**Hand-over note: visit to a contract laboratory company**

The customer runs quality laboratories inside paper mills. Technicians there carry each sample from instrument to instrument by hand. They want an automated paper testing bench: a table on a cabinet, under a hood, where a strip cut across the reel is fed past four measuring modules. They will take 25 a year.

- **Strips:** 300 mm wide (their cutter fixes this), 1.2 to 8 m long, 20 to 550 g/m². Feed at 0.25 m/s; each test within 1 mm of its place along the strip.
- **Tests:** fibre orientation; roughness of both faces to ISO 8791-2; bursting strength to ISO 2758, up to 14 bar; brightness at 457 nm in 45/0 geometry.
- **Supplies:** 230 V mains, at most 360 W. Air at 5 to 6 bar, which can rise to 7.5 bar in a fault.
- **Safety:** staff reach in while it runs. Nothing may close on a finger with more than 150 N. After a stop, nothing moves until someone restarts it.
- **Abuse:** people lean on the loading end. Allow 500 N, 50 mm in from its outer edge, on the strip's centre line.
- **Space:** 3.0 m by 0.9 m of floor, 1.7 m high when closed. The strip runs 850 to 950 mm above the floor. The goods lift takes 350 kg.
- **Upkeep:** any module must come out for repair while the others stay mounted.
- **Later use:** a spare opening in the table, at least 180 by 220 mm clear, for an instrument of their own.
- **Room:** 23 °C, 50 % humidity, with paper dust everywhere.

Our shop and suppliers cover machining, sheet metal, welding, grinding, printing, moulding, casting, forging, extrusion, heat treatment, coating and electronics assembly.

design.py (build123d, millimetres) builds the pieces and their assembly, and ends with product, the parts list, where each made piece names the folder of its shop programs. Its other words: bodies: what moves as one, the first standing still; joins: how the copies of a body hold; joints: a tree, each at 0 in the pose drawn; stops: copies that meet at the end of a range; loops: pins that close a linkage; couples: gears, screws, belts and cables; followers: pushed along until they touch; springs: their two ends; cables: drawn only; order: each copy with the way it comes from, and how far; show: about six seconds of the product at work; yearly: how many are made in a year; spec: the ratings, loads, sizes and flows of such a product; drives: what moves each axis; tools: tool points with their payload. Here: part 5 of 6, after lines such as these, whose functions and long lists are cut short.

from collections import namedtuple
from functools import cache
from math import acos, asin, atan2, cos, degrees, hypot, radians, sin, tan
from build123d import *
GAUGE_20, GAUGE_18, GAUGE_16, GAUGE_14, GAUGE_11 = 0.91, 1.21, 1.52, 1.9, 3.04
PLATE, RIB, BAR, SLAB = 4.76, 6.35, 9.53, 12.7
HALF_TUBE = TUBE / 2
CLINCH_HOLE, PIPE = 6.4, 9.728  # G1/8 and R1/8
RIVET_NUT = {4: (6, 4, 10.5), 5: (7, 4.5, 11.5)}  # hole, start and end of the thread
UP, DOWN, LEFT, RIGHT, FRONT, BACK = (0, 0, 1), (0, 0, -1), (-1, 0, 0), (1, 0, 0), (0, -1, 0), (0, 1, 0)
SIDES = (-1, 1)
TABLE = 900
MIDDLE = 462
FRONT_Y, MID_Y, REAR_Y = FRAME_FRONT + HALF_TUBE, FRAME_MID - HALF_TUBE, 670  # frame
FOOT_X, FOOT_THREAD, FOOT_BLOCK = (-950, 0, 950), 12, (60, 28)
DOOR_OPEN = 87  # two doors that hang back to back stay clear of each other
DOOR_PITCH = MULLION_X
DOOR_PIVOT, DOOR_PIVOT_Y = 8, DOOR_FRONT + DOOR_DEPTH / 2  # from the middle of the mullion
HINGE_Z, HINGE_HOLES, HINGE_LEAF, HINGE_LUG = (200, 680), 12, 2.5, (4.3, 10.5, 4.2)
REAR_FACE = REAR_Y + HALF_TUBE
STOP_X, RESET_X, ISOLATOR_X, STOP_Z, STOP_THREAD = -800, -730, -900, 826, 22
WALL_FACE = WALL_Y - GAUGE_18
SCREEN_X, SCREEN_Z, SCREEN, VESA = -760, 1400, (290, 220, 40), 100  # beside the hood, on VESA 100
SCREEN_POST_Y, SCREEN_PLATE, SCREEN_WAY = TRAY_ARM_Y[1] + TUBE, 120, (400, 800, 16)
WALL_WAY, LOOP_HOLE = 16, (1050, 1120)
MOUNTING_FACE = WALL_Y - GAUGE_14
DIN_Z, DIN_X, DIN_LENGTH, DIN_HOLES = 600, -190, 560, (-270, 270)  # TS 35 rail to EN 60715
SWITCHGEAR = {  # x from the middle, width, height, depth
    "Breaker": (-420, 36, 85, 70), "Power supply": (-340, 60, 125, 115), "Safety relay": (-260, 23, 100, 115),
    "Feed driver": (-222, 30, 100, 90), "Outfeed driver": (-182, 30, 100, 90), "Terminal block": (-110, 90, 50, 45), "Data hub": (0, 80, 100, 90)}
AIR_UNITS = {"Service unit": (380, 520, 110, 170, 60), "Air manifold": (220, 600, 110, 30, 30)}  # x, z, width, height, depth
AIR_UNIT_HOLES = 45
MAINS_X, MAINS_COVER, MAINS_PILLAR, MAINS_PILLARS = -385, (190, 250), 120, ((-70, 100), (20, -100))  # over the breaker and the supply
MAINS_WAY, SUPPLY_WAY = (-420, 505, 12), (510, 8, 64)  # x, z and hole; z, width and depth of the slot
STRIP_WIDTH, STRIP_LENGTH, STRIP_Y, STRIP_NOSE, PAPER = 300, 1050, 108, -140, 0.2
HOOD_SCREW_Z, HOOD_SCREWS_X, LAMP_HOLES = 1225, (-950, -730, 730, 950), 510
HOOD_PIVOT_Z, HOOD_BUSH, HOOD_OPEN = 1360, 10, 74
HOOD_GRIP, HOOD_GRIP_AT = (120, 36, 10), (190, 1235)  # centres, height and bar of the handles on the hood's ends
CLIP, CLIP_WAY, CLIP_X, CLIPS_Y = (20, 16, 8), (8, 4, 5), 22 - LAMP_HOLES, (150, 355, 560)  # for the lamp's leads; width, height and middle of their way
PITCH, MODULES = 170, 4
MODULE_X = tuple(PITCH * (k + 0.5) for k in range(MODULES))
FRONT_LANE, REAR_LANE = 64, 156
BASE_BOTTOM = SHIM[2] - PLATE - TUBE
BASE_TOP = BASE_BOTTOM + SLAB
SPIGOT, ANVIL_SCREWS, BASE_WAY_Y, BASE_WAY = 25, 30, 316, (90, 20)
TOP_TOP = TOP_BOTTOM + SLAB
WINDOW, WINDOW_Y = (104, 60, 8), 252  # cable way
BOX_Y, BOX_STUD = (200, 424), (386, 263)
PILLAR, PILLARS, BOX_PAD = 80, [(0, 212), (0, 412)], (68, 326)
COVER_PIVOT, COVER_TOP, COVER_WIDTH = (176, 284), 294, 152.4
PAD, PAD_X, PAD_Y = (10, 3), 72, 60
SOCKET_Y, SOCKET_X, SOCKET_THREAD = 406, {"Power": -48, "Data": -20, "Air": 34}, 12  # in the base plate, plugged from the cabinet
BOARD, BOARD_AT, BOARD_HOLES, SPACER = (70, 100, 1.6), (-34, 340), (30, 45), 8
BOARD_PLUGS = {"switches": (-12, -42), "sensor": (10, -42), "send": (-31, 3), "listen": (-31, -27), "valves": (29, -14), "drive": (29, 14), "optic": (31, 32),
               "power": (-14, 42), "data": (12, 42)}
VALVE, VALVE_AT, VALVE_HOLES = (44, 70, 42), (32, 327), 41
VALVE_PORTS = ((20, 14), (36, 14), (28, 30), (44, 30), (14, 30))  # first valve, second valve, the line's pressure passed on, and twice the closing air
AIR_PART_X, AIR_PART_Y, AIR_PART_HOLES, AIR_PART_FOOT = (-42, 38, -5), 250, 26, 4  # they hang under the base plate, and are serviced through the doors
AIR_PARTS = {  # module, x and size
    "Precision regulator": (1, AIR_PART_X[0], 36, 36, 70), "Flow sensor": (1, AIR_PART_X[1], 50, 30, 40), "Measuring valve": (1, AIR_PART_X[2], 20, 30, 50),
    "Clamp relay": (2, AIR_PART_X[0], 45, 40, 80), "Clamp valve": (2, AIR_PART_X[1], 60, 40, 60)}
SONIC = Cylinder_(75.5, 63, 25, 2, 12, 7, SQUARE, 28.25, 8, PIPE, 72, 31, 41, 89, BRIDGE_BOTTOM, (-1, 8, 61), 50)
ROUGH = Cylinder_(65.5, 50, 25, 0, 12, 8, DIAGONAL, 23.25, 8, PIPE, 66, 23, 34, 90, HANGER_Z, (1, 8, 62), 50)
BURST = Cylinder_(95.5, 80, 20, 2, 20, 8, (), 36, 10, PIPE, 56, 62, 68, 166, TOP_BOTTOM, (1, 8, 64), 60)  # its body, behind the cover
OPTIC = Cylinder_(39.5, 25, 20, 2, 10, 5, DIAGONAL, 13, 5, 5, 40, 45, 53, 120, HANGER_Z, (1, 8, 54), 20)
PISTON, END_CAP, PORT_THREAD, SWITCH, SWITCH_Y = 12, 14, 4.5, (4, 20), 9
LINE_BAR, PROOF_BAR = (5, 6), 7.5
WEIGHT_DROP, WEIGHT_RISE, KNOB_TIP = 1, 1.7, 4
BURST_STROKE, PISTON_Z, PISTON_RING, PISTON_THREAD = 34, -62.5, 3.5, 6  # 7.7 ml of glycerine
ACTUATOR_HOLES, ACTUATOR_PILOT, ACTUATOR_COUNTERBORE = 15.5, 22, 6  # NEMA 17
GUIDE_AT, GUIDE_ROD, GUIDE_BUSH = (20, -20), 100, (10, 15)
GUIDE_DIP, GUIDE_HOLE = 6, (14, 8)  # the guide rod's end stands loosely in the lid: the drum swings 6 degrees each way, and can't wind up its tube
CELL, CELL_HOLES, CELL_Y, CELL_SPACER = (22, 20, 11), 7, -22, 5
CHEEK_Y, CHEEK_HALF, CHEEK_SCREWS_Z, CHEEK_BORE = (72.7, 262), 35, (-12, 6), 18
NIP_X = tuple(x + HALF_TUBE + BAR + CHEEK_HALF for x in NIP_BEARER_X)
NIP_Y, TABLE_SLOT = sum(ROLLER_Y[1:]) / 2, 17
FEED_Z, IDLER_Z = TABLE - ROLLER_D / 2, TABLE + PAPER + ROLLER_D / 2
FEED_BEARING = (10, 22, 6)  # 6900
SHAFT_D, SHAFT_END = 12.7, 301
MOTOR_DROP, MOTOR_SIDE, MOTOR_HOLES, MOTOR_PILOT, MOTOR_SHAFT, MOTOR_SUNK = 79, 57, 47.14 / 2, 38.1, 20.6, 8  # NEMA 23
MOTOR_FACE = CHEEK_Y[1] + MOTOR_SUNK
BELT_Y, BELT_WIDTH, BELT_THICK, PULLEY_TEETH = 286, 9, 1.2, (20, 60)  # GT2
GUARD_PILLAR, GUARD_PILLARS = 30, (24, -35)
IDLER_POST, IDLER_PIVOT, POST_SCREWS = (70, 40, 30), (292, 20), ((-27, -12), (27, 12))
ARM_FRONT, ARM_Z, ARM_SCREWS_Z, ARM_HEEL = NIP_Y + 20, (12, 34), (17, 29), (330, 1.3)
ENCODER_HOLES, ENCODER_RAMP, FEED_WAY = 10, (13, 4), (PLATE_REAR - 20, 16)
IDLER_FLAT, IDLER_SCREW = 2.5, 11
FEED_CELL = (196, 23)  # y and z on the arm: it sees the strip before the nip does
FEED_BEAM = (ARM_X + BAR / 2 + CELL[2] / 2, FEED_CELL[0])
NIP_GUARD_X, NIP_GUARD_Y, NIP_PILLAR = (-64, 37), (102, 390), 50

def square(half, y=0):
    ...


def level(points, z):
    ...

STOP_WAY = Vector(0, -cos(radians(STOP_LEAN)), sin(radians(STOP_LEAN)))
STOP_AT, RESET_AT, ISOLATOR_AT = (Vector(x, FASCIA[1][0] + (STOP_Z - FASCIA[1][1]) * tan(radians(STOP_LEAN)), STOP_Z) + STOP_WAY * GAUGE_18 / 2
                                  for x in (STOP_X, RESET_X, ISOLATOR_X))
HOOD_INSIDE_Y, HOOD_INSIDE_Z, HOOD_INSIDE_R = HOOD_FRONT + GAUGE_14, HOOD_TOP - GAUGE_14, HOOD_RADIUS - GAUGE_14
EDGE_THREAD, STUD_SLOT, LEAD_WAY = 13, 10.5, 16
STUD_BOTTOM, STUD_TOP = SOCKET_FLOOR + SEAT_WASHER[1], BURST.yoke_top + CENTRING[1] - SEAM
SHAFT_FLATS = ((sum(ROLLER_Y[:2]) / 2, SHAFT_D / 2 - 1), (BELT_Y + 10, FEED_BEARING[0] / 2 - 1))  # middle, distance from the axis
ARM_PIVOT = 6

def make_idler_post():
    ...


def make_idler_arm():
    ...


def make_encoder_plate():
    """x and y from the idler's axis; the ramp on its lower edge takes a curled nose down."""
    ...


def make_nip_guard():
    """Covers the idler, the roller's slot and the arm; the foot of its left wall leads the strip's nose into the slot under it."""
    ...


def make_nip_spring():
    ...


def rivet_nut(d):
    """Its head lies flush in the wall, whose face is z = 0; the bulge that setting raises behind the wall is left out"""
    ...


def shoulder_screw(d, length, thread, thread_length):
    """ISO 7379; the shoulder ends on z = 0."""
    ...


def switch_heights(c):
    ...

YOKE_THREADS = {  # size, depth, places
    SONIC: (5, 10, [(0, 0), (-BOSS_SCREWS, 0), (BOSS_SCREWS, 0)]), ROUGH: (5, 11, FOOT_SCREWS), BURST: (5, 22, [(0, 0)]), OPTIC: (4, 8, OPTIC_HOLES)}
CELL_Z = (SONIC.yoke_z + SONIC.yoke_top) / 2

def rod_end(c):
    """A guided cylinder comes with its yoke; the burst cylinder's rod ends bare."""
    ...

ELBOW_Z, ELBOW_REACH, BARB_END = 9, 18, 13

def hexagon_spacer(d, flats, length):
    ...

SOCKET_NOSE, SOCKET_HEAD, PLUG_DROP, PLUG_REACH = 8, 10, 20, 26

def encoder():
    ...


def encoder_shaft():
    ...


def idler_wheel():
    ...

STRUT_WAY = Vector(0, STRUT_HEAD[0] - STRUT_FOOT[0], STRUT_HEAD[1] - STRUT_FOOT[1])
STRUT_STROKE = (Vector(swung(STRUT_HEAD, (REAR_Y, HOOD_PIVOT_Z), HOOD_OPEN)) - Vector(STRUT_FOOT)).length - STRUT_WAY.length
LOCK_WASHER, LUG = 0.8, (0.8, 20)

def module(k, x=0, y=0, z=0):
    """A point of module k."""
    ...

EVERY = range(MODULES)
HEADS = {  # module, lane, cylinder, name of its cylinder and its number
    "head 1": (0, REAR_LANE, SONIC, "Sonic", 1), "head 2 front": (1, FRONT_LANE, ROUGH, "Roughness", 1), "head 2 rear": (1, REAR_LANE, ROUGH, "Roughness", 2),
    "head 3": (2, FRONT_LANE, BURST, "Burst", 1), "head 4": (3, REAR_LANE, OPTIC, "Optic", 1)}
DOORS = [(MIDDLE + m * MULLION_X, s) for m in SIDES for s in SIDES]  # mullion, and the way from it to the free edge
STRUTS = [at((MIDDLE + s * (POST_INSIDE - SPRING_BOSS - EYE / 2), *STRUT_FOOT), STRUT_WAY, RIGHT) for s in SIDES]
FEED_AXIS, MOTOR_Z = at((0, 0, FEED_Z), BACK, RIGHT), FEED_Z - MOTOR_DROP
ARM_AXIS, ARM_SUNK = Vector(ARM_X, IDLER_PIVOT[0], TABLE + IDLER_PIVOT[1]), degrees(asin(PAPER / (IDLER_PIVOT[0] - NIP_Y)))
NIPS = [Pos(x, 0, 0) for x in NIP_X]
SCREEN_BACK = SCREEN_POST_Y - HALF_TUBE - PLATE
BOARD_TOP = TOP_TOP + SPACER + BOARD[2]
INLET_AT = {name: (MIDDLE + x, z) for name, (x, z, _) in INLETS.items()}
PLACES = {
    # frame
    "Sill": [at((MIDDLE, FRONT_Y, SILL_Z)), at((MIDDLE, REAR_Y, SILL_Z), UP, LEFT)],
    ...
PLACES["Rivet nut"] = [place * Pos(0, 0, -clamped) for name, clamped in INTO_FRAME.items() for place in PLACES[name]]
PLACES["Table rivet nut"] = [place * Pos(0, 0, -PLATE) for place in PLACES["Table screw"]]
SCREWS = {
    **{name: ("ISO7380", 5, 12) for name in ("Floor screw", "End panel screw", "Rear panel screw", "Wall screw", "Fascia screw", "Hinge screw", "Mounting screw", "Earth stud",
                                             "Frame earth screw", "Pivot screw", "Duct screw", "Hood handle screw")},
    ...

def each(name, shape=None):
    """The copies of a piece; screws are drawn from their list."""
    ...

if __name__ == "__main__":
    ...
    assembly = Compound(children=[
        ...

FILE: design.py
        *each("Idler post", make_idler_post()),  # Idler post
        *each("Post screw"),  # Post screw
        *each("Idler arm", make_idler_arm()),  # Idler arm
        *each("Arm pivot", shoulder_screw(ARM_PIVOT, 10, 5, 9.5)),  # Arm pivot
        *each("Nip spring", make_nip_spring()),  # Nip spring
        *each("Spring seat"),  # Spring seat
        *each("Encoder plate", make_encoder_plate()),  # Encoder plate
        *each("Encoder plate screw"),  # Encoder plate screw
        *each("Encoder", encoder()),  # Encoder
        *each("Encoder shaft", encoder_shaft()),  # Encoder shaft
        *each("Encoder screw"),  # Encoder screw
        *each("Idler wheel", idler_wheel()),  # Idler wheel
        *each("Idler set screw"),  # Idler set screw
        *each("Nip guard", make_nip_guard()),  # Nip guard
        *each("Nip pillar", hexagon_spacer(4, 7, NIP_PILLAR)),  # Nip pillar
        *each("Nip guard screw"),  # Nip guard screw
        *each("Rivet nut", rivet_nut(5)),  # Rivet nut
        *each("Table rivet nut", rivet_nut(4)),  # Table rivet nut
    ])


# ---- Pieces

STEEL, SHEET_STEEL, STAINLESS, TURNED_STAINLESS = "mild steel S235", "steel DC01", "stainless steel 304", "stainless steel 303"
ALUMINIUM, SHEET_ALUMINIUM, EXTRUDED = "aluminium 6061-T6", "aluminium 5052-H32", "aluminium 6063-T6"
DARK, BLACK, BEIGE, PALE, MIRROR = "#383c46 paint", "#2a2a30 paint", "#a19d92 paint", "#c6c8dc paint", "chrome"
MADE = [
    (STEEL, DARK, "Sill", "Beam", "Wall bar", "Rear bar", "Leg", "Rear post", "Wall post", "Floor bearer", "Table bearer", "Rear link", "Foot block", "Spring boss", "Hinge boss", "Stop pin",
     "Tray arm", "Screen post", "Screen plate"),
    (SHEET_STEEL, BEIGE, "End panel", "Tray end panel", "Door"),
    (SHEET_STEEL, PALE, "Rear wall"),
    (SHEET_STEEL, DARK, "Fascia"),
    ("galvanised steel DX51D", "zinc steel", "Mounting plate", "Rear panel", "Cabinet floor", "Duct floor", "Mains cover", "Belt guard"),
    (SHEET_STEEL, BLACK, "Skirting"),
    (STAINLESS, BLACK, "Infeed plate", "Back strip", "Strip fence", "Fence lip"),
    (STAINLESS, "stainless steel", "Outfeed plate", "Strip guide", "Side plate", "Right side plate", "Stripper", "Clamp plate", "Encoder plate", "Module shim", "Anvil shim", "Air stem",
     "Nip guard"),
    (STAINLESS, MIRROR, "Cover skin", "Cover arm", "Guard", "Guard panel"),
    (ALUMINIUM, "aluminium", "Measuring table", "Bay lid", "Module rail", "Top plate", "Column plate", "Yoke", "Bridge", "Hanger post", "Optic post", "Sonic anvil",
     "Sonic head", "Head boss", "Pump spacer", "Flat anvil", "Foot", "Loop frame", "Loop spacer", "Front cheek", "Rear cheek", "Idler post", "Idler arm", "Burst top plate", "Nip bracket"),
    (ALUMINIUM, "#222226 anodised aluminium", "Optic head", "Guide block", "Base plate"),
    (ALUMINIUM, "#4c4c54 anodised aluminium", "Column bar"),
    (EXTRUDED, "aluminium", "Front rail", "Hood rail"),
    (SHEET_ALUMINIUM, DARK, "Hood skin", "Hood rib", "Hood end", "Board box"),
    (SHEET_ALUMINIUM, "aluminium", "Door handle"),
    (TURNED_STAINLESS, "stainless steel", "Pivot nut", "Burst chamber", "Drum stud", "Feed shaft"),
    ("phosphor bronze", "bronze", "Burst piston"),
    (TURNED_STAINLESS, MIRROR, "Drum", "Drum lid"),
    ("stainless steel 420", "stainless steel", "Land anvil", "Land weight", "Flat weight"),
    ("rubber NBR", "black rubber", "Anvil pad", "Head cushion"),
    ("rubber NR", "black rubber", "Diaphragm"),
    ("spring steel", "steel", "Nip spring"),
    ("FR4", "green", "Controller board")]
FINE_PITCH = {PIPE: 0.907, 12: 1, 14: 1.5, 16: 1.5, 22: 1.5}
COARSE_PITCH = {3: 0.5, 4: 0.7, 5: 0.8, 6: 1, 8: 1.25, 10: 1.5, 12: 1.75}


def thread(male, d, start, way, length, pitches=COARSE_PITCH):
    return {"male": male, "d": d, "pitch": pitches[d], "from": list(start), "to": list(Vector(start) + Vector(way) * length)}


def stud(d, length, z=0, pitches=COARSE_PITCH):
    return [thread(True, d, (0, 0, z), DOWN, length, pitches)]


def tapped(d, points, way, depth, pitches=COARSE_PITCH):
    return [thread(False, d, p, way, depth, pitches) for p in points]


def bought(name, finish, grams, threads=(), **more):
    return {"bought": name, "finish": finish, "grams": grams, **({"threads": list(threads)} if threads else {}), **more}


def cylinder_pieces(kind, c, body_grams, rod_grams):
    name = f"{'guided ' if c.guides else ''}double-acting compact pneumatic cylinder, bore {c.bore}, stroke {c.stroke}, low friction, magnet piston"
    (face, *ports), (size, depth, places) = c.ports, YOKE_THREADS[c]
    body = tapped(c.thread, level(square(c.mount), c.top), DOWN, EDGE_THREAD + 1)
    body += tapped(c.port, [(0, face * c.side / 2, c.bottom + z) for z in ports], (0, -face, 0), PORT_THREAD + 0.5, FINE_PITCH | COARSE_PITCH)
    rod = tapped(size, level(places, rod_end(c)), UP, depth)
    if c is BURST:
        body += tapped(c.thread, level(square(c.mount), c.bottom), UP, EDGE_THREAD + 1)
    if c is SONIC:
        rod += tapped(3, [(c.yoke_side / 2, CELL_Y + s * CELL_HOLES, CELL_Z) for s in SIDES], LEFT, 7)
    return {f"{kind} cylinder": bought(name, "aluminium", body_grams, body), f"{kind} rod": bought(name, "chrome", rod_grams, rod)}


ORIGIN = [(0, 0, 0)]

HINGE, STRUT = f"concealed door hinge with stop, {DOOR_OPEN} deg", "friction gas spring 8/18 with spherical eyes, 210 N, holds 90 N, 445 long, stroke 180"
MOTOR, ACTUATOR = "stepper motor NEMA 23, 1.2 N m, 2.8 A", "captive stepper linear actuator NEMA 17 with driver, encoder and home switch, 24 V 1.5 A, 470 N, stroke 38.1"
ENCODER = "incremental shaft encoder, 1000 lines, 24 V"
BOUGHT = {
    **{name: {"bought": f"{standard} M{d}x{length}", "finish": "stainless steel"} for name, (standard, d, length) in SCREWS.items()},
    **{name: {"bought": "ISO4032 M3"} for name in ("Handle nut", "Cover nut")},
    **{name: {"bought": "ISO4032 M5"} for name in ("Panel nut", "Earth nut", "Nose nut", "Stud nut", "Catch nut")},
    **{name: bought(f"flush rivet nut M{d}", "zinc steel", grams, tapped(d, [(0, 0, -RIVET_NUT[d][1])], DOWN, RIVET_NUT[d][2] - RIVET_NUT[d][1]), material=STEEL)
       for name, d, grams in (("Rivet nut", 5, 1.5), ("Table rivet nut", 4, 1.1))},
    **{name: bought(f"hexagon spacer M4 x {length}, male and female", "brass", round(length / 3), stud(4, 8) + tapped(4, [(0, 0, length)], DOWN, 8))
       for name, length in (("Box pillar", PILLAR), ("Nip pillar", NIP_PILLAR), ("Guard pillar", GUARD_PILLAR), ("Mains pillar", MAINS_PILLAR))},
    **{name: {"bought": "NYLON M8"} for name in ("Pivot washer", "Hood washer")},
    **{name: {"bought": "FOOT 10x3"} for name in ("Rest pad", "Stop pad")},
    **{name: {"bought": "BEARING 6900"} for name in ("Bearing outer ring", "Bearing inner ring")},
    "Foot nut": {"bought": "ISO4032 M12"}, "Dowel": {"bought": "ISO2338 6x20"}, "Side dowel": {"bought": "ISO2338 6x16"}, "Centring pin": {"bought": "ISO2338 12x16"},
    "Module washer": {"bought": "ISO7089 M8"}, "Pillar nut": {"bought": "ISO4032 M4"}, "Stripper washer": {"bought": "ISO7089 M4"},
    "Table post": bought("round spacer 8 x 4.3 x 30", "stainless steel", 8), "Cell spacer": bought("round spacer 6 x 3.2 x 5", "aluminium", 0.3),
    "Friction washer": bought("disc spring DIN 2093 B16, 16 x 8.2 x 0.6, 1.05 high when free", "blackened steel", 0.7, material="spring steel"),
    "Guard nut": {"bought": "CLINCH M5", "finish": "stainless steel"},  # the hardened kind, for stainless sheet
    "Spring pin nut": {"bought": "ISO4035 M6"}, "Clock pin": {"bought": "ISO2338 4x20"},
    "Piston seal": {"bought": "ORING 14x1.5"}, "Mains gland": {"bought": "GLAND M16"}, "Optic lamp": {"bought": "LED 5"},
    "Earth lock washer": bought("serrated lock washer DIN 6798 A M5", "zinc steel", 0.3), "Earth lug": bought("ring cable lug M5, 2.5 mm2", "brass", 1.5),
    "Table grommet": bought("cable grommet for a 16 mm hole", "black rubber", 1, material="rubber"),
    "Wall grommet": bought("cable grommet for a 16 mm hole in sheet", "black rubber", 0.6, material="rubber"),
    "Mains grommet": bought("cable grommet for a 12 mm hole", "black rubber", 0.5, material="rubber"),
    "Tube cap": bought("ribbed end cap for 38.1 square tube", "black plastic", 9, material="HDPE"),
    "Hood handle": bought("bow handle 120 x 10, M5", "aluminium", 38, tapped(5, [(s * HOOD_GRIP[0] / 2, 0, 0) for s in SIDES], UP, 12)),
    "Boss grommet": bought("cable bush for a 5.5 mm hole", "black rubber", 0.2, material="rubber"),
    "Levelling foot": bought("levelling foot M12, base 50", "zinc steel", 130, stud(FOOT_THREAD, 54, 76)),
    "Hinge leaf": bought(HINGE, "zinc steel", 35), "Hinge wing": bought(HINGE, "steel", 25, material=STEEL),
    "Door catch": bought("magnetic door catch with M5 stud, 30 N", "zinc steel", 30, stud(5, 8)),
    "Top-hat rail": bought("top-hat rail TS 35 x 7.5", "zinc steel", 190),
    "Breaker": bought("two-pole circuit breaker C6 with rail clip, 230 V 6 A", "light grey plastic", 220),
    "Power supply": bought("power supply with rail clip, 110-230 V to 24 V 15 A", "aluminium", 1000),
    "Safety relay": bought("two-channel safety relay with monitored manual reset and rail clip, 24 V, three contact paths of 6 A and a signal contact", "yellow plastic", 200),
    **{name: bought("stepper driver with rail clip, 24 V 4.2 A, encoder input and RS-485", "black plastic", 280) for name in ("Feed driver", "Outfeed driver")},
    "Terminal block": bought("fused terminal block with earth terminals and rail clip, 24 V 15 A, a fuse of 1 to 4 A in each branch", "grey plastic", 180),
    "Data hub": bought("eight-port RS-485 hub with rail clip, 24 V", "dark grey plastic", 300),
    "Service unit": bought("filter regulator G1/4 with gauge and soft-start dump valve 24 V 2 W", "light grey plastic", 850, tapped(5, [(s * AIR_UNIT_HOLES, 0, 0) for s in SIDES], UP, 10)),
    "Air manifold": bought("four-way air manifold", "aluminium", 180, tapped(5, [(s * AIR_UNIT_HOLES, 0, 0) for s in SIDES], UP, 10)),
    "Gland nut": bought("gland lock nut M16x1.5", "grey plastic", 2, tapped(16, ORIGIN, UP, 5, FINE_PITCH)),
    "Air inlet": bought("bulkhead push-in fitting M14x1.5 for 8 mm tube", "brass", 40, stud(14, 24, 0, FINE_PITCH)),
    "Air inlet nut": bought("bulkhead lock nut M14x1.5", "brass", 3, tapped(14, ORIGIN, UP, 4, FINE_PITCH)),
    "Isolator": bought("mains isolator switch with terminal shrouds, 230 V 16 A", "black plastic", 110, stud(STOP_THREAD, 10, 10, FINE_PITCH)),
    "Isolator handle": bought("lockable isolator handle with ring nut", "red plastic", 30, tapped(STOP_THREAD, ORIGIN, UP, 11, FINE_PITCH)),
    "Stop button": bought("emergency stop button, two break contacts, 24 V", "red plastic", 70, stud(STOP_THREAD, 45, 0, FINE_PITCH)),
    "Reset button": bought("push button, one make contact, 24 V", "blue plastic", 40, stud(STOP_THREAD, 45, 0, FINE_PITCH)),
    **{name: bought("ring nut M22x1.5", "black plastic", 4, tapped(STOP_THREAD, ORIGIN, UP, 6, FINE_PITCH)) for name in ("Stop button nut", "Reset button nut")},
    "Panel computer": bought("12 inch touch panel computer with barcode reader, 24 V 30 W", "black plastic", 2400, tapped(4, level(square(VESA / 2), 0), UP, 8)),
    "Thumb screw": bought("knurled thumb screw DIN 464 M5x8", "stainless steel", 16, stud(5, 8)),
    "Paper strip": bought("paper sample strip 300 wide, 150 g/m2", "white paper", 47, material="card"),  # no part of the bench, but the sample that it feeds
    "Lamp": bought("LED light bar 24 V 12 W", "white plastic", 260),
    "Cable clip": bought("self-adhesive cable clip 20 x 16", "black plastic", 2, material="nylon"),
    "Hood bush": bought("flanged polymer plain bush 8 x 10 x 6", "grey plastic", 1, material="acetal (POM)"),
    "Hood pivot": bought("shoulder screw ISO 7379 8x16 M6", "blackened steel", 14, stud(6, 11)),
    **{name: bought("shoulder screw ISO 7379 8x20 M6", "blackened steel", 16, stud(6, 11)) for name in ("Spring foot pin", "Spring head pin")},
    "Arm pivot": bought("shoulder screw ISO 7379 6x10 M5", "blackened steel", 6, stud(5, 9.5)),
    "Hood buffer": bought("buffer 15 x 8 with M5 stud", "black rubber", 5, stud(5, 12)),
    "Stop sleeve": bought("rubber sleeve 9.5 x 15.5 x 12", "black rubber", 1.7, material="rubber"),
    "Gas spring": bought(STRUT, "black paint", 180), "Gas spring rod": bought(STRUT, "chrome", 100),
    "Board spacer": bought("hexagon spacer M3 x 8, male and female", "brass", 2, stud(3, 6) + tapped(3, [(0, 0, SPACER)], DOWN, 6)),
    "Valve island": bought("valve island, two 5/2 solenoid valves with piloted check valves and throttles, regulators for the puff and the closing air, a relief valve, 24 V 1 W each", "light grey plastic", 260),
    **{f"{kind} socket": bought(name, "brass", 18, stud(SOCKET_THREAD, SLAB, 0, FINE_PITCH) + stud(SOCKET_THREAD, SOCKET_NOSE - 1, -SLAB - 1, FINE_PITCH))
       for kind, name in zip(SOCKET_X, ("M12 panel socket, A-coded, 24 V 4 A", "M12 panel socket, B-coded, RS-485", "self-sealing air coupling M12"))},
    **{f"{kind} plug": bought(name, "black plastic", 16, tapped(SOCKET_THREAD, ORIGIN, UP, SOCKET_NOSE - 1, FINE_PITCH))
       for kind, name in zip(SOCKET_X, ("M12 angle plug, A-coded, 24 V 4 A", "M12 angle plug, B-coded, RS-485", "angle air plug for 6 mm tube"))},
    **cylinder_pieces("Sonic", SONIC, 800, 420), **cylinder_pieces("Roughness", ROUGH, 740, 350), **cylinder_pieces("Burst", BURST, 1350, 520), **cylinder_pieces("Optic", OPTIC, 200, 95),
    "Port elbow": bought("push-in elbow G1/8 for 4 mm tube", "brass", 13, stud(PIPE, PORT_THREAD, 0, FINE_PITCH)),
    **{name: bought("push-in elbow M5 for 4 mm tube", "chrome", 8, stud(5, PORT_THREAD)) for name in ("Optic elbow", "Puff elbow")},
    "Barb": bought("barb fitting M5 for 4 mm tube", "brass", 2, stud(5, 4)),
    "Silencer": bought("air silencer M5", "brass", 3, stud(5, 4)),
    "Puff throttle": bought("one-way flow control valve, block body, push-in ports for 4 mm tube", "aluminium", 45),
    "Guide rod": {"bought": "ISO2338 8x100", "finish": "stainless steel"},
    "Guide bush": bought("flanged polymer plain bush 8 x 10 x 15", "black plastic", 1, material="acetal (POM)"),
    **{name: bought("cylinder reed switch with slot clip, 24 V", "black plastic", 3) for name in ("Head switch", "Clamp switch")},
    "Transducer": bought("damped ultrasonic transducer 100 kHz, 8 mm, with collar and screened lead", "stainless steel", 4),
    "Transducer mount": bought("soft silicone damping sleeve 8 x 14 x 11", "black rubber", 1.3, material="silicone"),
    "Photocell": bought("photocell with background suppression, 10 to 80 mm, 24 V", "blue plastic", 10),
    "Glass flat": bought("optical flat 44 x 5", "clear", 19, material="glass"),
    "White tile": bought("white opal glass standard 44 x 5", "white", 19, material="glass"),
    "Foot knob": bought("thumb screw M6 with dog point", "stainless steel", 17, stud(6, 8)),
    "Keeper screw": bought("socket head screw M6 with dog point", "stainless steel", 5, stud(6, 8)),
    **{name: bought(*unit) for name, unit in zip(AIR_PARTS, (
        ("precision air regulator 1.47 kPa with fine filter, for 5 mm bore", "aluminium", 190),
        ("two-channel thermal air flow sensor 5 to 5000 ml/min, within 2 ml/min or 2 % of the reading, 5 V, for 5 mm bore", "black plastic", 70),
        ("direct-acting 2/2 solenoid valve, normally closed, 24 V 2 W, for 5 mm bore", "light grey plastic", 80),
        ("two-channel safety relay with feedback loop, 24 V 2 W", "yellow plastic", 140),
        ("monitored double 3/2 solenoid valve, 24 V 2 W", "light grey plastic", 320)))},
    "Seat washer": bought("spherical washer and seat DIN 6319 for M8", "stainless steel", 7),
    "Burst actuator": bought(ACTUATOR, "black paint", 600, tapped(3, level(square(ACTUATOR_HOLES), 0), DOWN, 9)),
    "Actuator rod": bought(ACTUATOR, "stainless steel", 25, stud(4, 5, 5)),
    "Pressure sensor": bought("pressure transducer 16 bar, 0.1 %, overload 32 bar, R1/8, 5 V", "stainless steel", 45, stud(PIPE, 9, 2, FINE_PITCH)),
    "Fill plug": bought("sealing screw M4x5 with an O-ring under its head", "stainless steel", 1, stud(4, 5)),
    "Photodiode": bought("photodiode TO-5 with 457 nm filter", "steel", 1),
    "Feed roller": bought("drive roller 40 x 24, aluminium hub with polyurethane tyre, bore 12.7", "orange plastic", 70, tapped(4, [(0, SHAFT_D / 2, SHAFT_FLATS[0][0])], BACK, 5), material=ALUMINIUM),
    "Roller pulley": bought("timing pulley GT2, 60 teeth, bore 10", "aluminium", 45, tapped(4, [(0, FEED_BEARING[0] / 2, 10)], BACK, 6)),
    "Motor pulley": bought("timing pulley GT2, 20 teeth, bore 6.35", "aluminium", 8, tapped(4, [(0, 3.2, -10)], BACK, 4.8)),
    "Belt": bought("timing belt GT2 240 x 9", "black rubber", 4, material="rubber"),
    "Feed motor": bought(MOTOR, "black paint", 680, tapped(4, level(square(MOTOR_HOLES), 0), DOWN, 9)), "Feed motor shaft": bought(MOTOR, "steel", 20),
    "Encoder": bought(ENCODER, "black plastic", 60, tapped(3, [(s * ENCODER_HOLES, 0, 0) for s in SIDES], DOWN, 7)), "Encoder shaft": bought(ENCODER, "stainless steel", 12),
    "Idler wheel": bought("measuring wheel 40, aluminium hub with polyurethane tyre, bore 6", "orange rubber", 30, tapped(3, [(0, 3, -IDLER_SCREW)], BACK, 5), material=ALUMINIUM)}
PIECES = {**{name: {"folder": name.lower().replace(" ", "_"), "material": material, "finish": finish} for material, finish, *names in MADE for name in names},
          "Pale board box": {"folder": "board_box", "material": SHEET_ALUMINIUM, "finish": PALE}, **BOUGHT}


# ---- Which copies belong together

def copies(*names, where=lambda point: True):
    return [f"{name}-{n}" for name in names for n, place in enumerate(PLACES[name], 1) if where(place.position)]


def of(k, *names, side=0, lane=None):
    """The copies in module k, on one side of it or in one lane."""
    return copies(*names, where=lambda p: abs(p.X - MODULE_X[k]) < PITCH / 2 and side * (p.X - MODULE_X[k]) >= 0 and (lane is None or abs(p.Y - lane) < 46))


def of_door(n, *names):
    x, s = DOORS[n]
    return copies(*names, where=lambda p: 0 < s * (p.X - x) < DOOR_PITCH)


def of_nip(n, *names):
    return copies(*names, where=lambda p: abs(p.X - NIP_X[n]) < 2 * CHEEK_HALF)


def place_of(copy):
    name, _, n = copy.rpartition("-")
    return PLACES[name][int(n) - 1]


def pairs(first, second, how):
    return [[a, b, how] for a, b in zip(first, second, strict=True)]


def all_to(many, one, how):
    return [[a, one, how] for a in many]


TUBES = {**dict.fromkeys(("Sill", "Beam", "Wall bar", "Rear bar", "Tray arm"), RIGHT), **dict.fromkeys(("Leg", "Rear post", "Wall post"), UP),
         **dict.fromkeys(("Floor bearer", "Table bearer"), BACK)}


def tube_under(copy):
    """The frame tube in whose wall a rivet nut is set."""
    inside = (place_of(copy) * Pos(0, 0, -HALF_TUBE)).position
    return min(copies(*TUBES), key=lambda name: (inside - place_of(name).position).cross(Vector(TUBES[name.rpartition("-")[0]])).length)


def nip_bodies(n, roller, rotor, arm, idler):
    here = lambda *names: of_nip(n, *names)
    return {roller: here("Feed shaft", "Feed roller", "Roller pulley", "Shaft set screw", "Bearing inner ring"), rotor: here("Feed motor shaft", "Motor pulley", "Motor set screw"),
            arm: [*here("Idler arm", "Encoder plate", "Encoder plate screw", "Encoder", "Encoder screw", "Photocell", "Photocell screw"), here("Spring seat")[1]],
            idler: here("Encoder shaft", "Idler wheel", "Idler set screw")}


BODIES = {
    "frame": [],
    "head 1": ["Sonic rod-1", *of(0, "Sonic head", "Head boss", "Head cushion", "Transducer", "Transducer mount", "Clock pin", "Boss grommet", "Boss screw", "Sonic head screw",
                                  "Photocell", "Cell spacer", "Head cell screw")],
    "head 2 front": of(1, "Roughness rod", "Foot", "Foot screw", "Foot knob", lane=FRONT_LANE),
    "head 2 rear": of(1, "Roughness rod", "Foot", "Foot screw", "Foot knob", lane=REAR_LANE),
    "land weight": ["Land weight-1", "Air stem-1"],
    "flat weight": ["Flat weight-1"],
    "head 3": copies("Burst rod", "Yoke", "Guide rod", "Drum stud", "Stud screw"),
    "drum": copies("Drum", "Drum lid", "Seat washer", "Keeper screw", "Lid screw", "Puff elbow", "Silencer"),
    "burst piston": copies("Burst piston", "Piston seal", "Actuator rod"),
    "head 4": [*copies("Optic rod", "Optic head", "Optic screw", "Optic lamp"), "Photodiode-1"],
    **{f"cover {k + 1}": of(k, "Cover skin", "Cover arm", "Cover screw", "Cover nut") for k in EVERY},
    **{f"door {n + 1}": of_door(n, "Door", "Door handle", "Handle screw", "Handle nut", "Hinge wing") for n in range(len(DOORS))},
    "hood": copies("Hood skin", "Hood rib", "Hood end", "Hood rail", "Hood rail screw", "Lamp", "Lamp screw", "Hood bush", "Spring head pin", "Spring pin nut",
                   "Hood handle", "Hood handle screw") + copies("Cable clip")[:-1],
    **{f"spring {part} {n}": [f"{name}-{n}"] for n in (1, 2) for part, name in (("tube", "Gas spring"), ("rod", "Gas spring rod"))},
    **nip_bodies(0, "roller", "feed rotor", "idler arm", "idler"),
    **nip_bodies(1, "outfeed roller", "outfeed rotor", "outfeed arm", "outfeed idler"),
    "strip": ["Paper strip-1"]}

TOP_PLATES = ("Top plate", "Burst top plate")
JOINS = [
    # MAG fillet welds of the frame
    *[[a, b, "weld"] for a in copies("Floor bearer") for b in copies("Sill")],
    *pairs(copies("Foot block"), ["Sill-1"] * 3 + ["Sill-2"] * 3, "weld"),
    *pairs(copies("Leg"), ["Sill-1"] * 4 + ["Floor bearer-2", "Floor bearer-3"], "weld"),
    *pairs(copies("Leg"), ["Beam-1"] * 4 + ["Beam-2"] * 2, "weld"),
    *all_to(copies("Rear post"), "Sill-2", "weld"), *all_to(copies("Rear post"), "Rear bar-1", "weld"),
    *[[a, b, "weld"] for a in copies("Table bearer") for b in copies("Beam")],
    *all_to(copies("Tray arm"), "Table bearer-1", "weld"), ["Screen post-1", "Tray arm-2", "weld"], ["Screen plate-1", "Screen post-1", "weld"],
    *all_to(copies("Rear link", "Wall post"), "Beam-2", "weld"), *all_to(copies("Wall post"), "Wall bar-1", "weld"),
    *[join for name in ("Rear link", "Spring boss", "Hinge boss", "Stop pin") for join in pairs(copies(name), copies("Rear post"), "weld")],
    # TIG stitches in the hood, the covers and the guard, spot welds on the doors
    ["Guard panel-1", "Guard-1", "weld"],
    *all_to(copies("Hood rib", "Hood end"), "Hood skin-1", "weld"),
    *[join for k in EVERY for join in all_to(of(k, "Cover arm"), f"Cover skin-{k + 1}", "weld")],
    *[join for n in range(len(DOORS)) for join in all_to(of_door(n, "Hinge wing"), f"Door-{n + 1}", "weld")],
    # nuts, pins, bushes and bearings
    *[[name, tube_under(name), "crimp"] for name in copies("Rivet nut", "Table rivet nut")],
    *all_to(copies("Dowel"), "Module rail-1", "press"), ["Clock pin-1", "Sonic head-1", "press"], ["Centring pin-1", "Burst top plate-1", "press"],
    *[[dowel, of(k, "Base plate")[0] if place_of(dowel).position.Z < TABLE else of(k, *TOP_PLATES)[0], "press"] for k in EVERY for dowel in of(k, "Side dowel")],
    *pairs(copies("Tube cap"), copies("Tray arm") + ["Screen post-1"] * 2, "press"),
    *pairs(copies("Hood bush"), ["Hood rib-1", "Hood rib-3"], "press"), ["Guide bush-1", "Guide block-1", "press"], ["Guide rod-1", "Yoke-1", "press"],
    *all_to(copies("Guard nut"), "Guard-1", "press"),
    *[join for k in EVERY for join in all_to(of(k, "Table post"), *of(k, "Base plate"), "glue")],
    *[join for n in range(len(NIPS)) for join in all_to(of_nip(n, "Bearing inner ring"), *of_nip(n, "Feed shaft"), "press")],
    # clips
    *all_to(copies(*SWITCHGEAR), "Top-hat rail-1", "clamp"),
    *pairs(copies("Head switch"), [f"{kind} cylinder-{n}" for *_, kind, n in HEADS.values() for _ in SIDES], "clamp"),
    *all_to(copies("Clamp switch"), "Burst cylinder-1", "clamp"),
    *pairs(copies("Cable clip"), ["Hood skin-1"] * len(CLIPS_Y) + ["Rear bar-1"], "glue"),
    # rubber, glass and sensors
    *[join for k in EVERY for join in all_to(of(k, "Rest pad"), *of(k, *TOP_PLATES), "glue") + all_to(of(k, "Stop pad"), *of(k, "Pale board box", "Board box"), "glue")],
    *pairs(copies("Stop sleeve"), copies("Stop pin"), "glue"), *all_to(copies("Boss grommet"), "Head boss-1", "glue"),
    *pairs(copies("Anvil pad", "Glass flat", "White tile"), copies("Sonic anvil", "Flat anvil"), "glue"),
    *all_to(copies("Transducer mount"), "Sonic head-1", "press"), *pairs(copies("Transducer"), copies("Transducer mount"), "press"),
    *pairs(copies("Air stem"), copies("Land weight", "Land anvil"), "glue"),
    *pairs(copies("Photodiode"), ["Optic head-1", "Flat anvil-2"], "glue"), *all_to(copies("Optic lamp"), "Optic head-1", "glue")]


# ---- Motion

def joint(name, kind, moves, point, axis, span=None, on="frame", **more):
    return {"name": name, "type": kind, "on": on, "moves": moves, "at": list(point), "axis": list(axis), **({"range": list(span)} if span else {}), **more}


def stop(name, value, *between):
    return {"joint": name, "at": value, "between": list(between)}


PAD_EDGE = (BOX_Y[0] - PAD[1] - COVER_PIVOT[0], BOX_PAD[1] + PAD[0] / 2 - COVER_PIVOT[1])
COVER_OPEN = round(degrees(atan2(*PAD_EDGE) + acos((COVER_TOP - COVER_PIVOT[1]) / hypot(*PAD_EDGE))), 1)
ARM_LIFT = round(degrees(atan2(ARM_HEEL[1], ARM_HEEL[0] - IDLER_PIVOT[0])), 1)
STRIP_TRAVEL = NIP_X[1] - 5 - (STRIP_NOSE - STRIP_LENGTH)
DRUM_TILT, DRUM_SWING = 0.3, round(degrees((GUIDE_HOLE[0] - BURST.guide) / 2 / hypot(*GUIDE_AT)))
DRUM_RANGE = {way: [-angle, angle] for way, angle in (("tilt", DRUM_TILT), ("lean", DRUM_TILT), ("turn", DRUM_SWING))}
WEIGHTS = {"land weight": ("head 2 front", 1, FRONT_LANE, "Glass flat-1"), "flat weight": ("head 2 rear", 2, REAR_LANE, "Land anvil-1")}
LIFTED = {name: c.stroke - c.reserve for name, (_, _, c, *_) in HEADS.items()}
JOINTS = [
    *[joint(name, "slide", name, module(k, y=lane), UP, (0, LIFTED[name])) for name, (k, lane, *_) in HEADS.items()],
    *[joint(name, "slide", name, module(1, y=lane), UP, (-WEIGHT_DROP, WEIGHT_RISE), head, after={head: LIFTED[head]}) for name, (head, _, lane, _) in WEIGHTS.items()],
    joint("burst", "slide", "burst piston", module(2, y=FRONT_LANE, z=PISTON_Z), UP, (0, BURST_STROKE)),
    # the drum lies flat on the sheet, and hangs on its keeper screw when it is lifted
    joint("drum", "ball", "drum", module(2, y=FRONT_LANE, z=STUD_BOTTOM), UP, on="head 3", range=DRUM_RANGE, slack=True, after={"head 3": LIFTED["head 3"]}),
    joint("feed", "hinge", "roller", (NIP_X[0], NIP_Y, FEED_Z), BACK, after=LIFTED),
    joint("feed rotor", "hinge", "feed rotor", (NIP_X[0], BELT_Y, MOTOR_Z), BACK),
    joint("strip", "slide", "strip", (NIP_X[0], STRIP_Y, TABLE), RIGHT, (0, STRIP_TRAVEL), comes_out=True, after=LIFTED),
    joint("nip", "hinge", "idler arm", ARM_AXIS + (NIP_X[0], 0, 0), LEFT, (0, ARM_LIFT)),
    joint("idler", "hinge", "idler", (NIP_X[0], NIP_Y, IDLER_Z), BACK, on="idler arm"),
    joint("outfeed", "hinge", "outfeed roller", (NIP_X[1], NIP_Y, FEED_Z), BACK),
    joint("outfeed rotor", "hinge", "outfeed rotor", (NIP_X[1], BELT_Y, MOTOR_Z), BACK),
    joint("outfeed nip", "hinge", "outfeed arm", ARM_AXIS + (NIP_X[1], 0, 0), LEFT, (0, ARM_LIFT + ARM_SUNK)),
    joint("outfeed idler", "hinge", "outfeed idler", place_of("Idler wheel-2").position, -place_of("Idler wheel-2").z_axis.direction, on="outfeed arm"),
    joint("hood", "hinge", "hood", (MIDDLE, REAR_Y, HOOD_PIVOT_Z), LEFT, (0, HOOD_OPEN), holds_by=["Gas spring-1", "Gas spring rod-1"]),
    *[joint(f"spring swing {n}", "hinge", f"spring tube {n}", p.position, LEFT) for n, p in enumerate(STRUTS, 1)],
    *[joint(f"spring stroke {n}", "slide", f"spring rod {n}", p.position, STRUT_WAY.normalized(), (0, STRUT_STROKE), f"spring tube {n}") for n, p in enumerate(STRUTS, 1)],
    *[joint(f"cover {k + 1}", "hinge", f"cover {k + 1}", module(k, 0, *COVER_PIVOT), LEFT, (0, COVER_OPEN), after={"hood": HOOD_OPEN},
            holds_by=[of(k, "Friction washer")[0], of(k, "Cover arm")[0]]) for k in EVERY],
    *[joint(f"door {n}", "hinge", f"door {n}", (x + s * DOOR_PIVOT, DOOR_PIVOT_Y, HINGE_Z[0]), (0, 0, -s), (0, DOOR_OPEN), holds_by=[f"Door catch-{n}", f"Door-{n}"])
      for n, (x, s) in enumerate(DOORS, 1)]]
STOPS = [
    # the sleeves only cushion the open hood; the gas springs' own ends, 2 mm further on, take a push
    stop("hood", 0, "Hood rib-1", "Hood buffer-1"), stop("hood", HOOD_OPEN, "Hood rib-1", "Stop sleeve-1"),
    # with no strip in the nip, the idler sinks 0.2 more, onto the roller
    stop("nip", 0, "Idler wheel-1", "Paper strip-1"), stop("nip", ARM_LIFT, "Idler arm-1", "Infeed plate-1"),
    stop("outfeed nip", 0, "Idler wheel-2", "Feed roller-2"), stop("outfeed nip", ARM_LIFT + ARM_SUNK, "Idler arm-2", "Outfeed plate-1"),
    # a knob's tip runs in its weight's groove, and only keeps it from dropping out
    *[s for name, (_, n, *_) in WEIGHTS.items() for s in (stop(name, -WEIGHT_DROP, BODIES[name][0], f"Foot knob-{n}"), stop(name, WEIGHT_RISE, BODIES[name][0], f"Roughness rod-{n}"))],
    *[s for k in EVERY for s in (stop(f"cover {k + 1}", 0, of(k, "Cover arm")[0], of(k, "Rest pad")[0]), stop(f"cover {k + 1}", COVER_OPEN, f"Cover skin-{k + 1}", of(k, "Stop pad")[0]))],
    *[s for n in range(1, len(DOORS) + 1) for s in (stop(f"door {n}", 0, f"Door-{n}", f"Door catch-{n}"), stop(f"door {n}", DOOR_OPEN, f"Hinge wing-{2 * n}", f"Hinge leaf-{2 * n}"))]]


def thrust(c, bar):
    """What the line lifts against the closing air, or what the burst clamp presses with."""
    piston, rod = (0.1 * bar * radians(180) * d ** 2 / 4 for d in (c.bore, c.rod))
    return round(piston if c is BURST else piston - rod - c.closing)


# The line's pressure only lifts the heads, which leave 25 or more over their yokes. The upper ports stand under closing air of 0.12 to 0.4 bar, from
# a sealed regulator with a relief valve behind it: with their weight, the drum closes with under 100 N and the others with less. Only the burst
# clamp's upper port is changed over to the line, through both halves of the clamp valve, and only while the clamp relay finds both clamp switches made
# and has seen both halves drop out since the last test. With the air dumped the upper ports are vented, and a raised head stays up on its check valve.
DRIVES = [
    *[{"joint": name, "by": [f"{kind} cylinder-{n}", f"{kind} rod-{n}"], "rated": thrust(c, LINE_BAR[0]), "peak": thrust(c, LINE_BAR[1]), "speed": 60 if c.stroke > 20 else 40}
      for name, (_, _, c, kind, n) in HEADS.items()],
    {"joint": "burst", "by": ["Burst actuator-1", "Actuator rod-1"], "rated": 350, "peak": 470, "speed": 8},
    *[{"joint": name, "by": of_nip(n, "Feed motor", "Feed motor shaft"), "rated": 1.8, "peak": 3.2, "speed": 860} for n, name in enumerate(("feed", "outfeed"))]]


# ---- Cables and tubes

def lead(d, finish, corners, moving="frame", carried=0):
    """A cable through corners, bent at 3.3 diameters or at a corner's fourth number; the first corners are carried by a moving body."""
    points, radii = [Vector(tuple(c)[:3]) for c in corners], [(*c, 3.3 * d)[3] for c in corners]
    ways = [(b - a).normalized() for a, b in zip(points, points[1:])]
    through = [(0, points[0], ways[0])]
    for k, (before, after) in enumerate(zip(ways, ways[1:]), 1):
        reach = radii[k] * tan(radians(before.get_angle(after) / 2))
        through += [(k, points[k] - before * reach, before), (k, points[k] + after * reach, after)]
    through.append((len(points) - 1, points[-1], ways[-1]))
    return {"d": d, "finish": finish, "through": [[moving if k < carried else "frame", [round(v, 2) for v in p], [round(v, 3) for v in way]] for k, p, way in through]}


def hose(k, corners, moving="frame", carried=0, d=4, finish="blue plastic"):
    return lead(d, finish, [(*module(k, *c[:3]), *c[3:]) for c in corners], moving, carried)


def wire(k, corners, moving="frame", carried=0, d=2.5):
    return lead(d, "black rubber", [module(k, *c) for c in corners], moving, carried)


def to_valve(port, y=WINDOW_Y + 8):
    """Up through the window and into a port of the valve island."""
    x, z = VALVE_PORTS[port]
    return [(x, y, TOP_TOP + z), (x, VALVE_AT[1] - VALVE[1] / 2 - 3, TOP_TOP + z)]


def to_board(plug, x, y, z, shift=0):
    """From a riser at x, y over the board, and down into one of its plugs."""
    px, py = (a + b for a, b in zip(BOARD_AT, BOARD_PLUGS[plug]))
    return [(x, y, z), (px + shift, py, z), (px + shift, py, BOARD_TOP + 7)]


def air_port(name, way, x=0, drop=28):
    """A port on the side of a unit under the base plate that looks along way."""
    _, middle, width, depth, height = AIR_PARTS[name]
    return (middle + x + way[0] * width / 2, AIR_PART_Y + way[1] * depth / 2, BASE_BOTTOM - (height if way == DOWN else drop))


def down_to(name, x, z, y=BASE_WAY_Y):
    """From height z behind the column bar, through the base plate, and into the rear of a unit."""
    end = air_port(name, BACK, x)
    return [(end[0], y, z), (end[0], y, end[2]), end]


def cylinder_leads(k, lane, c, n):
    """The tube from the lower port to valve n, that from the upper port to the closing air, and two leads from the switches."""
    (face, low, high), x, riser = c.ports, VALVE_PORTS[n][0], WINDOW_Y + 8
    y, z = lane + face * (c.side / 2 + ELBOW_Z), c.bottom + low
    if face < 0:
        way = [(-50, y, z), (-50, y, 140), (-50, riser - 28, 140), (x, riser - 28, 140), (x, riser, 140)]
    else:
        way = [(50, y, z), (50, riser - 40, z), (x, riser - 14, z), (x, riser, z + 14)] if lane == FRONT_LANE else [(40, y, z + 1), (x, riser, z + 22)]
    leads = [hose(k, [(face * ELBOW_REACH, y, z), *way, *to_valve(n, riser)])]
    x, z = VALVE_PORTS[3 + n][0], c.bottom + high
    if face < 0:
        way = [(-45, y, z), (-45, riser - 45, z), (x, riser - 45, z), (x, riser, z)]
    else:
        way = [(39, y, z), (x, riser, z)] if n else [(x, y, z), (x, riser, z)]
    if c is not BURST:
        leads.append(hose(k, [(face * ELBOW_REACH, y, z), *way, *to_valve(3 + n, riser)]))
    for m, (s, z) in enumerate(zip(SIDES, switch_heights(c)), 2 * n):
        y, x, out, back = lane + s * SWITCH_Y, -46 + 5 * m, 66 - 4 * m, 242 - 3 * m
        leads.append(wire(k, [(c.side / 2, y, z), (out, y, z), (out, back, z), (x, back, z), *to_board("switches", x, back, 300, 2.5 * m - 4)]))
    return leads


def box_leads(k):
    """From the three sockets and the valve island; the power lead has four cores of 0.34 mm2."""
    top, rear, inlet = BASE_TOP + SOCKET_HEAD, VALVE_AT[1] + VALVE[1] / 2, TOP_TOP + 30
    return [*[wire(k, [(SOCKET_X[kind], SOCKET_Y, top), *to_board(kind.lower(), SOCKET_X[kind], SOCKET_Y, 295)], d=d) for kind, d in (("Power", 3.5), ("Data", 2.5))],
            wire(k, [(VALVE_AT[0] - 12, VALVE_AT[1], TOP_TOP + VALVE[2]), *to_board("valves", VALVE_AT[0] - 12, VALVE_AT[1], 312)]),
            hose(k, [(SOCKET_X["Air"], SOCKET_Y, top), (SOCKET_X["Air"], SOCKET_Y, inlet), (SOCKET_X["Air"], rear, inlet)])]


def gear_top(name, x=0, side=1):
    """A terminal on top of a unit on the top-hat rail, or under it."""
    middle, _, height, depth = SWITCHGEAR[name]
    return Vector(MIDDLE + middle + x, MOUNTING_FACE - depth / 2, DIN_Z + side * height / 2)


def link(d, start, end, z):
    return lead(d, "grey rubber", [start, (start.X, start.Y, z), (end.X, end.Y, z), end])


def to_screen(start, s):
    """Out through the end panel and up behind the post."""
    y, z, x, top = SCREEN_WAY[0] + 2.7 * s, SCREEN_WAY[1], SCREEN_X + HALF_TUBE + 10 + 3 * s, SCREEN_Z - SCREEN_PLATE / 2 - 25
    return lead(5, "black rubber", [start, (start.X, start.Y, 765 + 5 * s), (-400, y, z), (x, y, z), (x, y, top), (x, SCREEN_BACK, top)])


def module_feeds(k):
    starts = {"Power": gear_top("Terminal block", 10 * k - 20), "Data": gear_top("Data hub", 10 * k - 10),
              "Air": Vector(MIDDLE + AIR_UNITS["Air manifold"][0] + 20 * k - 30, MOUNTING_FACE - 15, AIR_UNITS["Air manifold"][1] + 15)}
    leads = []
    for kind, start in starts.items():
        plug = module(k, SOCKET_X[kind], SOCKET_Y - PLUG_REACH, BASE_BOTTOM - SOCKET_NOSE - PLUG_DROP)
        way = [start, (start.X, start.Y, 715 + 6 * k), (plug.X, plug.Y - 30, plug.Z - 48), plug - (0, 30, 0), plug]
        leads.append(lead(6, "blue plastic", way) if kind == "Air" else lead(5, "black rubber", way))
    return leads


ARCHES = ((1004, 58, 1226), (1012, 29, 1213))  # middle, radius and top of the two leads that arch along the wall

def nip_leads(n):
    x, driver, arm = NIP_X[n], gear_top(("Feed driver", "Outfeed driver")[n]), ("idler arm", "outfeed arm")[n]
    leads = [lead(6, "black rubber", [(x, MOTOR_FACE - 40, MOTOR_Z - MOTOR_SIDE / 2), (x, MOTOR_FACE - 40, 742), (driver.X, driver.Y - 20, 742), driver - (0, 20, 0)])]
    cell, cell_z = x + FEED_BEAM[0], TABLE + FEED_CELL[1] + 5
    starts = ([(x, ARM_FRONT + 30, IDLER_Z), (x, ARM_FRONT + 65, IDLER_Z)], [(cell, FEED_CELL[0] + CELL[0] / 2, cell_z), (cell, FEED_CELL[0] + 22, cell_z + 6)])
    for k, (d, start, (middle, radius, top)) in enumerate(zip((4, 2.5), starts, ARCHES)):
        shift, over, z, low, end = 5 * k - 2, TABLE + 35 + 7 * k, TABLE + 18 + 5 * k, 792 + 8 * k, driver + (6 * k - 10, 20 * k, 0)
        way = [(x + shift, 260, over), (x + shift, 325, over), (x + shift, 370, z), (x + shift, FEED_WAY[0], z), (x + shift, FEED_WAY[0], low)]
        if n:
            wall, hole_x, hole_z = WALL_FACE - 8, LOOP_HOLE[0] - shift, LOOP_HOLE[1]
            way = [*way[:3], (x + shift, FEED_WAY[0] - 20 - 6 * k, z), (middle - radius, wall, TABLE + 120), (middle - radius, wall, top, radius - 1), (middle + radius, wall, top, radius - 1),
                   (middle + radius, wall, hole_z + 38), (hole_x, wall - 22, hole_z), (hole_x, 530, hole_z), (hole_x, 530, low), (end.X, 530, low)]
        leads.append(lead(d, "black rubber", [*start, *way, (end.X, end.Y, low), end], arm, 2))
    return leads


def cabinet_leads():
    gland, inlet = (Vector(x, REAR_FACE, z) for x, z in INLET_AT.values())
    switch, supply = ISOLATOR_AT + (MIDDLE, 0, 0) - STOP_WAY * (60 + GAUGE_18), gear_top("Power supply", 15, -1)
    unit_x, unit_z, unit_width = MIDDLE + AIR_UNITS["Service unit"][0], *AIR_UNITS["Service unit"][1:3]
    manifold_x, manifold_z = MIDDLE + AIR_UNITS["Air manifold"][0], AIR_UNITS["Air manifold"][1]
    air_y, breaker, (button, reset) = MOUNTING_FACE - 30, gear_top("Breaker", 0, -1), (p + (MIDDLE, 0, 0) - STOP_WAY * 45 for p in (STOP_AT, RESET_AT))
    earth, supply_earth = gear_top("Terminal block", -40, -1) + (0, 10, 0), gear_top("Power supply", -5, -1)
    (plate_lug, panel_lug, fascia_lug, frame_lug), terminals = [(p * Pos(0, LUG[1], 2.2)).position for p in PLACES["Earth lug"]], gear_top("Terminal block", 0, -1)
    relay, fuses, lamp_x, lamp_y = gear_top("Safety relay"), gear_top("Terminal block", -30, -1), MIDDLE + CLIP_X, HOOD_INSIDE_Y + 7
    clip_y, clip_z = REAR_Y - HALF_TUBE - CLIP_WAY[2], HOOD_INSIDE_Z - CLIP_WAY[2]
    return [
        lead(7, "black rubber", [gland + (0, 120, 0), gland + (0, -90, 0), switch - (10, 0, 0) - STOP_WAY * 60, switch - (10, 0, 0)]),
        lead(7, "black rubber", [switch + (10, 0, 0), switch + (10, 0, 0) - STOP_WAY * 60, (switch.X + 120, 520, MAINS_WAY[1]), (breaker.X, 520, MAINS_WAY[1]),
                                 (breaker.X, breaker.Y, MAINS_WAY[1]), breaker]),
        lead(3, "green rubber", [gland + (3, -40, 0), gland + (45, -40, 0), (gland.X + 45, gland.Y - 40, 170), (gland.X + 45, terminals.Y, 170), (terminals.X + 16, terminals.Y, 170),
                                 terminals + (16, 0, 0)]),
        lead(3, "green rubber", [terminals + (8, 0, 0), (terminals.X + 8, terminals.Y, frame_lug.Z), (frame_lug.X, terminals.Y, frame_lug.Z), frame_lug]),
        link(5, gear_top("Breaker"), gear_top("Power supply", -15), 695),
        *[lead(3.6, finish, [Vector(c) + (0, y, 0) for c in (supply, (supply.X, supply.Y, SUPPLY_WAY[0]), (supply.X + 70, supply.Y, SUPPLY_WAY[0]), (fuses.X, fuses.Y, SUPPLY_WAY[0]), fuses)])
          for finish, y in (("red rubber", 0), ("black rubber", 5))],  # two cores of 2.5 mm2
        lead(3, "green rubber", [earth, (earth.X, earth.Y, SUPPLY_WAY[0]), (supply_earth.X, earth.Y, SUPPLY_WAY[0]), (supply_earth.X, earth.Y, supply_earth.Z)]),
        link(6, gear_top("Safety relay", -6, -1), gear_top("Terminal block", -21, -1), 495),
        link(4, gear_top("Safety relay", -6, -1) - (0, 15, 0), gear_top("Terminal block", -14, -1), 483),
        link(4, gear_top("Safety relay") - (0, 30, 0), gear_top("Data hub", -32) - (0, 25, 0), 698),
        link(4, gear_top("Safety relay", 6, -1), gear_top("Feed driver", 0, -1), 528),
        link(4, gear_top("Safety relay", 1, -1), gear_top("Outfeed driver", 0, -1), 520),
        link(4, gear_top("Terminal block", 30, -1), gear_top("Data hub", -20, -1), 520),
        link(4, gear_top("Feed driver", 10), gear_top("Data hub", -32), 690),
        link(4, gear_top("Outfeed driver", 10), gear_top("Data hub", -37), 680),
        lead(3, "green rubber", [terminals, terminals - (0, 0, 40), plate_lug + (0, 0, 25), plate_lug]),
        lead(3, "green rubber", [terminals - (8, 0, 0), (terminals.X - 8, terminals.Y, 450), (panel_lug.X, terminals.Y, 450), panel_lug + (0, 0, 25), panel_lug]),
        lead(3, "green rubber", [terminals + (24, 0, 0), (terminals.X + 24, terminals.Y, 440), (terminals.X + 24, 60, 440), (fascia_lug.X, 60, 680), fascia_lug - (0, 0, 40), fascia_lug]),
        link(4, gear_top("Safety relay", 6), Vector(unit_x - 30, air_y, unit_z + 60), 706),
        *[lead(4, finish, [start, start - STOP_WAY * 40, (start.X, 90, z), (end.X, end.Y, z), end])
          for finish, start, end, z in (("yellow rubber", button, relay - (6, 0, 0), 764), ("grey rubber", reset, relay - (6, 15, 0), 754))],
        to_screen(gear_top("Terminal block", -40), -1), to_screen(gear_top("Data hub", -22), 1),
        # the lamp's leads lie in clips, and cross from the hood to the frame on the hinge's axis
        *[lead(2, finish, [(x, lamp_y + 5, HOOD_SCREW_Z), (x, lamp_y + 20, HOOD_SCREW_Z), (x, 25, 1330), (x, 120, clip_z), (x, REAR_Y, clip_z, clip_z - HOOD_PIVOT_Z),
                           (x, REAR_Y, 1200), (x, clip_y, 1160), (x, clip_y, 835), (end.X, 500, 835), (end.X, end.Y, 835), end], "hood", 5)
          for finish, x, end in (("red rubber", lamp_x - 2, gear_top("Terminal block", -32)), ("black rubber", lamp_x + 2, gear_top("Terminal block", -28)))],
        lead(8, "blue plastic", [inlet + (0, -23, 0), inlet + (0, -120, 0), (inlet.X, air_y, unit_z), (unit_x + unit_width / 2, air_y, unit_z)]),
        lead(8, "blue plastic", [(unit_x - unit_width / 2, air_y, unit_z), (manifold_x, MOUNTING_FACE - 15, unit_z), (manifold_x, MOUNTING_FACE - 15, manifold_z - 15)])]
